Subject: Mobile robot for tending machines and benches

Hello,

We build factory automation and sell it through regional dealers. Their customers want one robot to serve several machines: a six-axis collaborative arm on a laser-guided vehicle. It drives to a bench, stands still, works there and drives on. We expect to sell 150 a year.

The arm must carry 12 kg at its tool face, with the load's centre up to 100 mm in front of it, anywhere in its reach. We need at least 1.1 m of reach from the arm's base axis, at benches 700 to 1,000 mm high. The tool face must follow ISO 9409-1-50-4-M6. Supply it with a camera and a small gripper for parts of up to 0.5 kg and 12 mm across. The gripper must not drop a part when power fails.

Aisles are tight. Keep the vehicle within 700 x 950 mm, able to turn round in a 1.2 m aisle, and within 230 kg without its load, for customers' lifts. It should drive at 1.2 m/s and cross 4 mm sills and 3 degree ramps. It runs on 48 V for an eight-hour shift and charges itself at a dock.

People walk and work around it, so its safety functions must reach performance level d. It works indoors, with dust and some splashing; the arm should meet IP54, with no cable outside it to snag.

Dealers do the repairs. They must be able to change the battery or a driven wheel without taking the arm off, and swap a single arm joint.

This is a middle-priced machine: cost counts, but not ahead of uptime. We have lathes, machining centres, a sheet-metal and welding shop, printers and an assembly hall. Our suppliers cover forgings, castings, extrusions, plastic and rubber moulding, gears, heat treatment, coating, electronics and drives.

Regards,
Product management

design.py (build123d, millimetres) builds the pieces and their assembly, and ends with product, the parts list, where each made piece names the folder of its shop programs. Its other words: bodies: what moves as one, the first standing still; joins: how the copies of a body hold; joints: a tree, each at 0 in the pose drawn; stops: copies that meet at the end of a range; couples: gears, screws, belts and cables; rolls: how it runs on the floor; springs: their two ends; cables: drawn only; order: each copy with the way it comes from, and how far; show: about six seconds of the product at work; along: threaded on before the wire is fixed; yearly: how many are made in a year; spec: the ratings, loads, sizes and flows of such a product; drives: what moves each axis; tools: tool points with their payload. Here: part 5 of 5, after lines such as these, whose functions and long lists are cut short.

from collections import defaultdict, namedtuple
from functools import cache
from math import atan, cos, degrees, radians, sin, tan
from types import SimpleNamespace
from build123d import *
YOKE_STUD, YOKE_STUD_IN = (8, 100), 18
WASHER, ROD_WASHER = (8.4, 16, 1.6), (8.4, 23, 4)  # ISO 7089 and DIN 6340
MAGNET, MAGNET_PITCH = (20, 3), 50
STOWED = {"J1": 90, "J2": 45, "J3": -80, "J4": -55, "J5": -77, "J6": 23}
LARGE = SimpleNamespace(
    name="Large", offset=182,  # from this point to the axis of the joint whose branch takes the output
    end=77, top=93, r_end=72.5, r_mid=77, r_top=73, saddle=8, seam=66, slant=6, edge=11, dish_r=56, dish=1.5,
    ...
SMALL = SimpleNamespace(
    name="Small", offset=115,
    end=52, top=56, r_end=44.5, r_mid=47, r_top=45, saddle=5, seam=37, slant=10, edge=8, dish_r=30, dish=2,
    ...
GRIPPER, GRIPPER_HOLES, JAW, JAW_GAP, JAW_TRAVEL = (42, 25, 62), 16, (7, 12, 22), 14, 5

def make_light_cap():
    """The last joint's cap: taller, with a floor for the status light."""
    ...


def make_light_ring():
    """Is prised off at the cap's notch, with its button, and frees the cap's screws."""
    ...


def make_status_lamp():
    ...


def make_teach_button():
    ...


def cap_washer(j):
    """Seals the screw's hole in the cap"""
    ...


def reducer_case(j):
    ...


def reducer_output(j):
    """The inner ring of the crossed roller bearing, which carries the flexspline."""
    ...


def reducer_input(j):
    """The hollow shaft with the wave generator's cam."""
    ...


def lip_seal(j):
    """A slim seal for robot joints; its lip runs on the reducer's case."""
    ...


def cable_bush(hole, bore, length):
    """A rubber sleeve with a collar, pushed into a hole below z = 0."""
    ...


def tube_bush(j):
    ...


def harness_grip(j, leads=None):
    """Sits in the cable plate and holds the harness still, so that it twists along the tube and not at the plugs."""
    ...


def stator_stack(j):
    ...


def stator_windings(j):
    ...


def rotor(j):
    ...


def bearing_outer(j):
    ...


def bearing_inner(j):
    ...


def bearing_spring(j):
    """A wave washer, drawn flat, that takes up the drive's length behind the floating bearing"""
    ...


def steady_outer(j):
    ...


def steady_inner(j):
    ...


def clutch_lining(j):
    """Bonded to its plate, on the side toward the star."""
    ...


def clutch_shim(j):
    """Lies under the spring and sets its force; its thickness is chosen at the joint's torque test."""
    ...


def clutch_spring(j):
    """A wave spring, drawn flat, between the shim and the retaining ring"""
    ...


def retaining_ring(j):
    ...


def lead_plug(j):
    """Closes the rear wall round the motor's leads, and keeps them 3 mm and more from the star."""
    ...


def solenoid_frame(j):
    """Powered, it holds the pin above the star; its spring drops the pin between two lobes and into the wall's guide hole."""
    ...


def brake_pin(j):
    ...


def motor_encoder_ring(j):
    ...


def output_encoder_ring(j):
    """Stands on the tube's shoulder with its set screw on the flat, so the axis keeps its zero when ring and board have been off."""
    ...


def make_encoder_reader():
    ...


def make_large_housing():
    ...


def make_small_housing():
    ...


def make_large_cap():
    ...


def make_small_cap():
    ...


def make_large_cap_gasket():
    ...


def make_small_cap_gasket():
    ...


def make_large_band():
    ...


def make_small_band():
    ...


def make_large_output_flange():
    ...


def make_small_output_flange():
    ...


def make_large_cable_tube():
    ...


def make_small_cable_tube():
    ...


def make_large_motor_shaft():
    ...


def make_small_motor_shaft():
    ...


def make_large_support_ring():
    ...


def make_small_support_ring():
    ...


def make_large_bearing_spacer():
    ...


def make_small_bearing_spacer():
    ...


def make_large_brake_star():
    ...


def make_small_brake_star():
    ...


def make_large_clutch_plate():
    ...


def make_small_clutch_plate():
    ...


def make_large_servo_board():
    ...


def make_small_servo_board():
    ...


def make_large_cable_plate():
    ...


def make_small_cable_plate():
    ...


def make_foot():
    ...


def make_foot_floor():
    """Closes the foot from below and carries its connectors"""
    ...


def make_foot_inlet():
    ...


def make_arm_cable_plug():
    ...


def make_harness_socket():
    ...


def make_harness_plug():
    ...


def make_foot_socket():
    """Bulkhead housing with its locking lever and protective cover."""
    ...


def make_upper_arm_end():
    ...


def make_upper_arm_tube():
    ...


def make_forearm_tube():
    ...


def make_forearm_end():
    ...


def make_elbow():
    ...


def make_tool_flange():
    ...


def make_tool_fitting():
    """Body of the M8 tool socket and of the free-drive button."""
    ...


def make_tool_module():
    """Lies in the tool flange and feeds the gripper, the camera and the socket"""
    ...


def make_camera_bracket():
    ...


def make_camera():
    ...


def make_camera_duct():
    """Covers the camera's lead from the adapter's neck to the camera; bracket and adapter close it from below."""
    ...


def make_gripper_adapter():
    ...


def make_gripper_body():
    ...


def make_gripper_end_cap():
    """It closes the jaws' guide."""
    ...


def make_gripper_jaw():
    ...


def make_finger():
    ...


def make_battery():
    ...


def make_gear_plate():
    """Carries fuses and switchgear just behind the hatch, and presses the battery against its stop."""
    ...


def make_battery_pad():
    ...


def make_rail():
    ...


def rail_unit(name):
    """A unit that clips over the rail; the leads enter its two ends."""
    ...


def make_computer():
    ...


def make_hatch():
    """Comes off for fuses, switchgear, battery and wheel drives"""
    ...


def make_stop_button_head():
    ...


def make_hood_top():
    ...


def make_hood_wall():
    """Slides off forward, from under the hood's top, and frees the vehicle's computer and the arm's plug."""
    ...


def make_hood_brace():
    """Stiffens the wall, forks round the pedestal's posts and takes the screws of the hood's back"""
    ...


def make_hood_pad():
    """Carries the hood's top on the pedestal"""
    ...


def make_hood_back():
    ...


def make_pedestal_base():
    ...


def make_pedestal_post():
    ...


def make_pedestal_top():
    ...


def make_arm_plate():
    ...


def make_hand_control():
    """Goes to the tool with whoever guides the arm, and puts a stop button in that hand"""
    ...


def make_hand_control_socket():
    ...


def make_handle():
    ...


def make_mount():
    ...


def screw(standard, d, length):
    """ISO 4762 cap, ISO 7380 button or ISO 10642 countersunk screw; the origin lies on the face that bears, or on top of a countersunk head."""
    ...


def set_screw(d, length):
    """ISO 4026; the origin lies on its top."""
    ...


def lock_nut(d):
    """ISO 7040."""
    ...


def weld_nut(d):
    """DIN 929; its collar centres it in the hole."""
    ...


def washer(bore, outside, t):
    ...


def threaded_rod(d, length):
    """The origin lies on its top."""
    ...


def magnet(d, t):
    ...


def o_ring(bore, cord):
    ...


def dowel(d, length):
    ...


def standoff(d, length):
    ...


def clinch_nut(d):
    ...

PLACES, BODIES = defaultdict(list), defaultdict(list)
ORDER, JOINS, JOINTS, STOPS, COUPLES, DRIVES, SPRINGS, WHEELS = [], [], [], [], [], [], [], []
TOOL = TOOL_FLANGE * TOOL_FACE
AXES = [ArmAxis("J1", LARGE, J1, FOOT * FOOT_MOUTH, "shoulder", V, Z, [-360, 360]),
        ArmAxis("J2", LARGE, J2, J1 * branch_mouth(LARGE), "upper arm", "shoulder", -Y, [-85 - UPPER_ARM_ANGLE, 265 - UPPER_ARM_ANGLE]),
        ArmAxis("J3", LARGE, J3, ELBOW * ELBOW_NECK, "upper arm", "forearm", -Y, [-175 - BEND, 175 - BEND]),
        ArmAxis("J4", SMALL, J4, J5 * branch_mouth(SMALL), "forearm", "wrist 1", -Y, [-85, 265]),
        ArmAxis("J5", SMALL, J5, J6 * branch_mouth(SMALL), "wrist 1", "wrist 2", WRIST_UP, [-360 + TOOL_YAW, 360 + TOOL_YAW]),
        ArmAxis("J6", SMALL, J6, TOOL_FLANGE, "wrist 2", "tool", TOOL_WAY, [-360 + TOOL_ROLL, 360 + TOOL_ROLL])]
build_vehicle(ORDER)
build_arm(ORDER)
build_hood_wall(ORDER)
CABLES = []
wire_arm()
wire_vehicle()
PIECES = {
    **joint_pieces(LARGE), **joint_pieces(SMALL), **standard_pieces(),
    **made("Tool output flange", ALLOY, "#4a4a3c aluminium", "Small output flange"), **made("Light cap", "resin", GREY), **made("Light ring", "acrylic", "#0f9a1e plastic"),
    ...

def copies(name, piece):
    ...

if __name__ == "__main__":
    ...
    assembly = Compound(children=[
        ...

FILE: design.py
        *copies("Hand control socket", make_hand_control_socket()),  # Hand control socket
        *copies("Hand control", make_hand_control()),  # Hand control
        *copies("Hand control stop head", make_stop_button_head()),  # Hand control stop head
        *copies("Handle", make_handle()),  # Handle
        *copies("Rubber mount", make_mount()),  # Rubber mount
        *copies("Pedestal base", make_pedestal_base()),  # Pedestal base
        *copies("Pedestal post", make_pedestal_post()),  # Pedestal post
        *copies("Pedestal top", make_pedestal_top()),  # Pedestal top
        *copies("Arm plate", make_arm_plate()),  # Arm plate
        *copies("Vehicle computer", make_computer()),  # Vehicle computer
        *copies("Hood pad", make_hood_pad()),  # Hood pad
        *copies("Hood back", make_hood_back()),  # Hood back
        *copies("Hood top", make_hood_top()),  # Hood top
        *copies("Hood wall", make_hood_wall()),  # Hood wall
        *copies("Hood brace", make_hood_brace()),  # Hood brace
        *copies("Battery", make_battery()),  # Battery
        *copies("Gear plate", make_gear_plate()),  # Gear plate
        *copies("Battery pad", make_battery_pad()),  # Battery pad
        *copies("Mounting rail", make_rail()),  # Mounting rail
        *copies("Main fuse", rail_unit("Main fuse")),  # Main fuse
        *copies("Contactor", rail_unit("Contactor")),  # Contactor
        *copies("Precharge relay", rail_unit("Precharge relay")),  # Precharge relay
        *copies("Terminal block", rail_unit("Terminal block")),  # Terminal block
        *copies("Converter fuse", rail_unit("Converter fuse")),  # Converter fuse
        *copies("Converter", rail_unit("Converter")),  # Converter
        *copies("Safety relay", rail_unit("Safety relay")),  # Safety relay
        *copies("Hatch", make_hatch()),  # Hatch
        *copies("Foot", make_foot()),  # Foot
        *copies("Foot socket", make_foot_socket()),  # Foot socket
        *copies("Foot floor", make_foot_floor()),  # Foot floor
        *copies("Foot inlet", make_foot_inlet()),  # Foot inlet
        *copies("Arm cable plug", make_arm_cable_plug()),  # Arm cable plug
        *copies("Harness socket", make_harness_socket()),  # Harness socket
        *copies("Harness plug", make_harness_plug()),  # Harness plug
        *copies("Large housing", make_large_housing()),  # Large housing
        *copies("Large stator", stator_stack(LARGE)),  # Large stator
        *copies("Large stator windings", stator_windings(LARGE)),  # Large stator windings
        *copies("Large motor shaft", make_large_motor_shaft()),  # Large motor shaft
        *copies("Large rotor", rotor(LARGE)),  # Large rotor
        *copies("Large bearing inner ring", bearing_inner(LARGE)),  # Large bearing inner ring
        *copies("Large bearing outer ring", bearing_outer(LARGE)),  # Large bearing outer ring
        *copies("Large reducer case", reducer_case(LARGE)),  # Large reducer case
        *copies("Large reducer output", reducer_output(LARGE)),  # Large reducer output
        *copies("Large reducer input", reducer_input(LARGE)),  # Large reducer input
        *copies("Large output flange", make_large_output_flange()),  # Large output flange
        *copies("Large cable tube", make_large_cable_tube()),  # Large cable tube
        *copies("Large lip seal", lip_seal(LARGE)),  # Large lip seal
        *copies("Large tube bush", tube_bush(LARGE)),  # Large tube bush
        *copies("Large bearing spacer", make_large_bearing_spacer()),  # Large bearing spacer
        *copies("Large support ring", make_large_support_ring()),  # Large support ring
        *copies("Large tube bearing outer ring", steady_outer(LARGE)),  # Large tube bearing outer ring
        *copies("Large tube bearing inner ring", steady_inner(LARGE)),  # Large tube bearing inner ring
        *copies("Large lead plug", lead_plug(LARGE)),  # Large lead plug
        *copies("Large bearing spring", bearing_spring(LARGE)),  # Large bearing spring
        *copies("Large clutch plate", make_large_clutch_plate()),  # Large clutch plate
        *copies("Large clutch lining", clutch_lining(LARGE)),  # Large clutch lining
        *copies("Large clutch shim", clutch_shim(LARGE)),  # Large clutch shim
        *copies("Large clutch spring", clutch_spring(LARGE)),  # Large clutch spring
        *copies("Large retaining ring", retaining_ring(LARGE)),  # Large retaining ring
        *copies("Large brake star", make_large_brake_star()),  # Large brake star
        *copies("Large motor encoder ring", motor_encoder_ring(LARGE)),  # Large motor encoder ring
        *copies("Large brake solenoid", solenoid_frame(LARGE)),  # Large brake solenoid
        *copies("Large brake pin", brake_pin(LARGE)),  # Large brake pin
        *copies("Large servo board", make_large_servo_board()),  # Large servo board
        *copies("Motor encoder reader", make_encoder_reader()),  # Motor encoder reader
        *copies("Output encoder reader", make_encoder_reader()),  # Output encoder reader
        *copies("Large output encoder ring", output_encoder_ring(LARGE)),  # Large output encoder ring
        *copies("Large cable plate", make_large_cable_plate()),  # Large cable plate
        *copies("Large harness grip", harness_grip(LARGE)),  # Large harness grip
        *copies("Large cap", make_large_cap()),  # Large cap
        *copies("Large cap gasket", make_large_cap_gasket()),  # Large cap gasket
        *copies("Large cap washer", cap_washer(LARGE)),  # Large cap washer
        *copies("Large band", make_large_band()),  # Large band
        *copies("Upper arm tube", make_upper_arm_tube()),  # Upper arm tube
        *copies("Upper arm end", make_upper_arm_end()),  # Upper arm end
        *copies("Large dark band", make_large_band()),  # Large dark band
        *copies("Elbow harness grip", harness_grip(LARGE, SMALL)),  # Elbow harness grip
        *copies("Elbow", make_elbow()),  # Elbow
        *copies("Forearm tube", make_forearm_tube()),  # Forearm tube
        *copies("Forearm end", make_forearm_end()),  # Forearm end
        *copies("Small housing", make_small_housing()),  # Small housing
        *copies("Small stator", stator_stack(SMALL)),  # Small stator
        *copies("Small stator windings", stator_windings(SMALL)),  # Small stator windings
        *copies("Small motor shaft", make_small_motor_shaft()),  # Small motor shaft
        *copies("Small rotor", rotor(SMALL)),  # Small rotor
        *copies("Small bearing inner ring", bearing_inner(SMALL)),  # Small bearing inner ring
        *copies("Small bearing outer ring", bearing_outer(SMALL)),  # Small bearing outer ring
        *copies("Small reducer case", reducer_case(SMALL)),  # Small reducer case
        *copies("Small reducer output", reducer_output(SMALL)),  # Small reducer output
        *copies("Small reducer input", reducer_input(SMALL)),  # Small reducer input
        *copies("Small output flange", make_small_output_flange()),  # Small output flange
        *copies("Small cable tube", make_small_cable_tube()),  # Small cable tube
        *copies("Small lip seal", lip_seal(SMALL)),  # Small lip seal
        *copies("Small tube bush", tube_bush(SMALL)),  # Small tube bush
        *copies("Small bearing spacer", make_small_bearing_spacer()),  # Small bearing spacer
        *copies("Small support ring", make_small_support_ring()),  # Small support ring
        *copies("Small tube bearing outer ring", steady_outer(SMALL)),  # Small tube bearing outer ring
        *copies("Small tube bearing inner ring", steady_inner(SMALL)),  # Small tube bearing inner ring
        *copies("Small lead plug", lead_plug(SMALL)),  # Small lead plug
        *copies("Small bearing spring", bearing_spring(SMALL)),  # Small bearing spring
        *copies("Small clutch plate", make_small_clutch_plate()),  # Small clutch plate
        *copies("Small clutch lining", clutch_lining(SMALL)),  # Small clutch lining
        *copies("Small clutch shim", clutch_shim(SMALL)),  # Small clutch shim
        *copies("Small clutch spring", clutch_spring(SMALL)),  # Small clutch spring
        *copies("Small retaining ring", retaining_ring(SMALL)),  # Small retaining ring
        *copies("Small brake star", make_small_brake_star()),  # Small brake star
        *copies("Small motor encoder ring", motor_encoder_ring(SMALL)),  # Small motor encoder ring
        *copies("Small brake solenoid", solenoid_frame(SMALL)),  # Small brake solenoid
        *copies("Small brake pin", brake_pin(SMALL)),  # Small brake pin
        *copies("Small servo board", make_small_servo_board()),  # Small servo board
        *copies("Small output encoder ring", output_encoder_ring(SMALL)),  # Small output encoder ring
        *copies("Small cable plate", make_small_cable_plate()),  # Small cable plate
        *copies("Small harness grip", harness_grip(SMALL)),  # Small harness grip
        *copies("Small cap", make_small_cap()),  # Small cap
        *copies("Small cap gasket", make_small_cap_gasket()),  # Small cap gasket
        *copies("Small cap washer", cap_washer(SMALL)),  # Small cap washer
        *copies("Small dark band", make_small_band()),  # Small dark band
        *copies("Small band", make_small_band()),  # Small band
        *copies("Tool output flange", make_small_output_flange()),  # Tool output flange
        *copies("Light cap", make_light_cap()),  # Light cap
        *copies("Status lamp", make_status_lamp()),  # Status lamp
        *copies("Light ring", make_light_ring()),  # Light ring
        *copies("Teach button", make_teach_button()),  # Teach button
        *copies("Tool flange", make_tool_flange()),  # Tool flange
        *copies("Tool module", make_tool_module()),  # Tool module
        *copies("Tool socket", make_tool_fitting()),  # Tool socket
        *copies("Free-drive button", make_tool_fitting()),  # Free-drive button
        *copies("Camera bracket", make_camera_bracket()),  # Camera bracket
        *copies("Camera duct", make_camera_duct()),  # Camera duct
        *copies("Camera", make_camera()),  # Camera
        *copies("Gripper adapter", make_gripper_adapter()),  # Gripper adapter
        *copies("Camera lead bush", cable_bush(6, 2.5, 7)),  # Camera lead bush
        *copies("Gripper body", make_gripper_body()),  # Gripper body
        *copies("Gripper jaw", make_gripper_jaw()),  # Gripper jaw
        *copies("Gripper end cap", make_gripper_end_cap()),  # Gripper end cap
        *copies("Finger", make_finger()),  # Finger
        *copies("Finger screw", screw("ISO4762", 3, 10)),  # Finger screw
        *copies("Button screw M3x6", screw("ISO7380", 3, 6)),  # Button screw M3x6
        *copies("Button screw M3x8", screw("ISO7380", 3, 8)),  # Button screw M3x8
        *copies("Button screw M4x8", screw("ISO7380", 4, 8)),  # Button screw M4x8
        *copies("Button screw M5x10", screw("ISO7380", 5, 10)),  # Button screw M5x10
        *copies("Button screw M5x6", screw("ISO7380", 5, 6)),  # Button screw M5x6
        *copies("Button screw M5x8", screw("ISO7380", 5, 8)),  # Button screw M5x8
        *copies("Button screw M6x20", screw("ISO7380", 6, 20)),  # Button screw M6x20
        *copies("Cap screw M10x30", screw("ISO4762", 10, 30)),  # Cap screw M10x30
        *copies("Cap screw M10x35", screw("ISO4762", 10, 35)),  # Cap screw M10x35
        *copies("Cap screw M2.5x6", screw("ISO4762", 2.5, 6)),  # Cap screw M2.5x6
        *copies("Cap screw M3x10", screw("ISO4762", 3, 10)),  # Cap screw M3x10
        *copies("Cap screw M3x12", screw("ISO4762", 3, 12)),  # Cap screw M3x12
        *copies("Cap screw M3x6", screw("ISO4762", 3, 6)),  # Cap screw M3x6
        *copies("Cap screw M4x10", screw("ISO4762", 4, 10)),  # Cap screw M4x10
        *copies("Cap screw M4x12", screw("ISO4762", 4, 12)),  # Cap screw M4x12
        *copies("Cap screw M4x8", screw("ISO4762", 4, 8)),  # Cap screw M4x8
        *copies("Cap screw M5x10", screw("ISO4762", 5, 10)),  # Cap screw M5x10
        *copies("Cap screw M5x12", screw("ISO4762", 5, 12)),  # Cap screw M5x12
        *copies("Cap screw M5x45", screw("ISO4762", 5, 45)),  # Cap screw M5x45
        *copies("Cap screw M5x8", screw("ISO4762", 5, 8)),  # Cap screw M5x8
        *copies("Cap screw M6x16", screw("ISO4762", 6, 16)),  # Cap screw M6x16
        *copies("Cap screw M6x20", screw("ISO4762", 6, 20)),  # Cap screw M6x20
        *copies("Cap screw M8x12", screw("ISO4762", 8, 12)),  # Cap screw M8x12
        *copies("Cap screw M8x20", screw("ISO4762", 8, 20)),  # Cap screw M8x20
        *copies("Cap screw M8x30", screw("ISO4762", 8, 30)),  # Cap screw M8x30
        *copies("Clinch nut M5", clinch_nut(5)),  # Clinch nut M5
        *copies("Clinch nut M6", clinch_nut(6)),  # Clinch nut M6
        *copies("Countersunk screw M3x10", screw("ISO10642", 3, 10)),  # Countersunk screw M3x10
        *copies("Countersunk screw M5x16", screw("ISO10642", 5, 16)),  # Countersunk screw M5x16
        *copies("Dowel 2x5", dowel(2, 5)),  # Dowel 2x5
        *copies("Dowel 3x8", dowel(3, 8)),  # Dowel 3x8
        *copies("Dowel 4x6", dowel(4, 6)),  # Dowel 4x6
        *copies("Dowel 5x10", dowel(5, 10)),  # Dowel 5x10
        *copies("Dowel 6x14", dowel(6, 14)),  # Dowel 6x14
        *copies("Lock nut M8", lock_nut(8)),  # Lock nut M8
        *copies("Magnet 20x3", magnet(*MAGNET)),  # Magnet 20x3
        *copies("O-ring 61x1.5", o_ring(61, 1.5)),  # O-ring 61x1.5
        *copies("Set screw M2.5x5", set_screw(2.5, 5)),  # Set screw M2.5x5
        *copies("Set screw M2.5x6", set_screw(2.5, 6)),  # Set screw M2.5x6
        *copies("Set screw M3x10", set_screw(3, 10)),  # Set screw M3x10
        *copies("Standoff M3x12", standoff(3, 12)),  # Standoff M3x12
        *copies("Standoff M3x15", standoff(3, 15)),  # Standoff M3x15
        *copies("Standoff M4x16", standoff(4, 16)),  # Standoff M4x16
        *copies("Standoff M4x20", standoff(4, 20)),  # Standoff M4x20
        *copies("Stud M8x100", threaded_rod(*YOKE_STUD)),  # Stud M8x100
        *copies("Washer M8", washer(*WASHER)),  # Washer M8
        *copies("Weld nut M8", weld_nut(8)),  # Weld nut M8
    ])

product = {
    "name": "Mobile manipulator",
    "yearly": 150,
    "pieces": PIECES,
    "bodies": dict(BODIES),
    "joins": JOINS,
    "joints": sorted(JOINTS, key=lambda joint: joint["name"] not in [axis.name for axis in AXES]),
    "stops": STOPS,
    "couples": COUPLES,
    "springs": SPRINGS,
    "drives": sorted(DRIVES, key=lambda drive: drive["joint"]),
    "rolls": {"along": [0, -1, 0], "wheels": WHEELS},
    "tools": [{"on": "Tool flange-1", "at": TOOL.position, "payload_kg": 12}],

    # Rails. 48 V, 80 A: battery, fuse, isolator, contactor, terminal block; there 30 A for the arm and 25 A for each wheel drive. The charging plate feeds the battery's port.
    #   The precharge relay fills the drives' capacitors through its resistor before the contactor closes.
    #   24 V, 10 A: the converter, ahead of the contactor behind a 10 A fuse, for safety relay, both computers, scanner, rear and dock sensors, hand control, screen, lamps, speaker and fans.
    #   Arm bus, 48 V, 30 A: the power module, which the arm's computer switches and which limits the short peaks to 60 A; the arm cable's plug, the foot's inlet
    #   with the side socket in parallel, the harness socket and J1's plug (40 A each); then plus and minus from board to board.
    #   J1 to J3: 4 mm2 on XT60 plugs. Past the elbow: 1.5 mm2 on XT30 plugs, and a 15 A fuse at each board's inlet. On each board 12 V for the gates and 3.3 V for logic and encoders.
    #   The bus cable beside them has two pairs: CAN, and 100BASE-T1 for the camera. Tool, 24 V, 1.5 A: the tool module.
    # Joint motors: three phases and a thermistor each to their own board (22 A rms at peak on J1 to J3, 6 A on J4 to J6). Brake solenoids: a switched output of that board.
    #   Both encoder readers are soldered to it, and it stores the joint's count of whole turns. Status lamp and teach button: the J6 board. Gripper, camera, socket, free-drive button: the tool module.
    # Wheel motors: phases and brake (orange) and encoder (green) to their wheel drive, 40 A peak; the drives hang on the vehicle computer's CAN. A drive's brake output also frees its suspension lock.
    # The safety relay (yellow leads) uses eleven of its twelve inputs: three stop buttons (panel side, hood's back, hand control), reset button, scanner, two rear sensors, dock sensor,
    #   both suspension locks' switches, and the arm computer's "stowed". It also watches each wheel's speed and direction, and reports to the vehicle computer by Ethernet.
    #   The wheels get torque, and so free the locks, only while the arm is stowed; the arm leaves that pose only while both locks report locked.
    #   The scanner halts the wheels under power and slows the arm to its collaborative speed. The rear sensors halt only the wheels, and count only while one of them turns backward:
    #   a field of 1 m, or of 150 mm under 0.1 m/s. At that speed, and only while the dock sensor sees the charger, they are muted.
    #   A stop button ramps all drives down and cuts them off 0.8 s later (category 1 of IEC 60204-1), so that the brake pins fall on standing stars. Each drive has two monitored
    #   cut-offs: the contactor, and the wheel drives' safe torque off or the arm's power module.
    #   Start button, screen, ports, lamps, speaker, scanner data: the vehicle computer. Fans and the hand control's keys: the arm's controller. All leads through the deck end in plugs that pass its grommet.
    "cables": CABLES,
    "order": ORDER,
    # The arm's ranges are the joints' own; its controller keeps it off the vehicle and off itself. Stretched out level with 12 kg,
    # J2 holds 310 N m, or 325 with the load at the fingers: under the drive's 350 and the reducer's mean rating of 451.
    "show": [{"move": {"J2": -8, "J3": -32, "J4": -50, "J5": -77, "J6": 23, "jaw 1": JAW_TRAVEL}, "seconds": 0.7},
             {"move": {"J2": -20, "J3": -45, "J4": -25}, "seconds": 0.4},
             {"move": {"jaw 1": -1}, "seconds": 0.3},
             {"move": {"J2": 15, "J3": -50, "J4": -55}, "seconds": 0.5},
             {"move": STOWED, "seconds": 1.2},
             {"move": {"roll": 400}, "seconds": 1.2},
             {"move": {"J1": 0, "J2": 0, "J3": -20, "J4": -70, "J6": 113}, "seconds": 1.2},
             {"move": {"jaw 1": JAW_TRAVEL}, "seconds": 0.3},
             {"move": {"J3": 0, "J4": 0, "J5": 0, "J6": 0, "jaw 1": 0}, "seconds": 1.0}],
    # The mass is an estimate: 41 kg of arm, 15 of controller, 85 of vehicle, 20 of battery and 25 of hood and pedestal. The watts are a shift's mean.
    "spec": {"grams": 185000, "volts": 48, "watts": 230, "run_hours": 8},
}
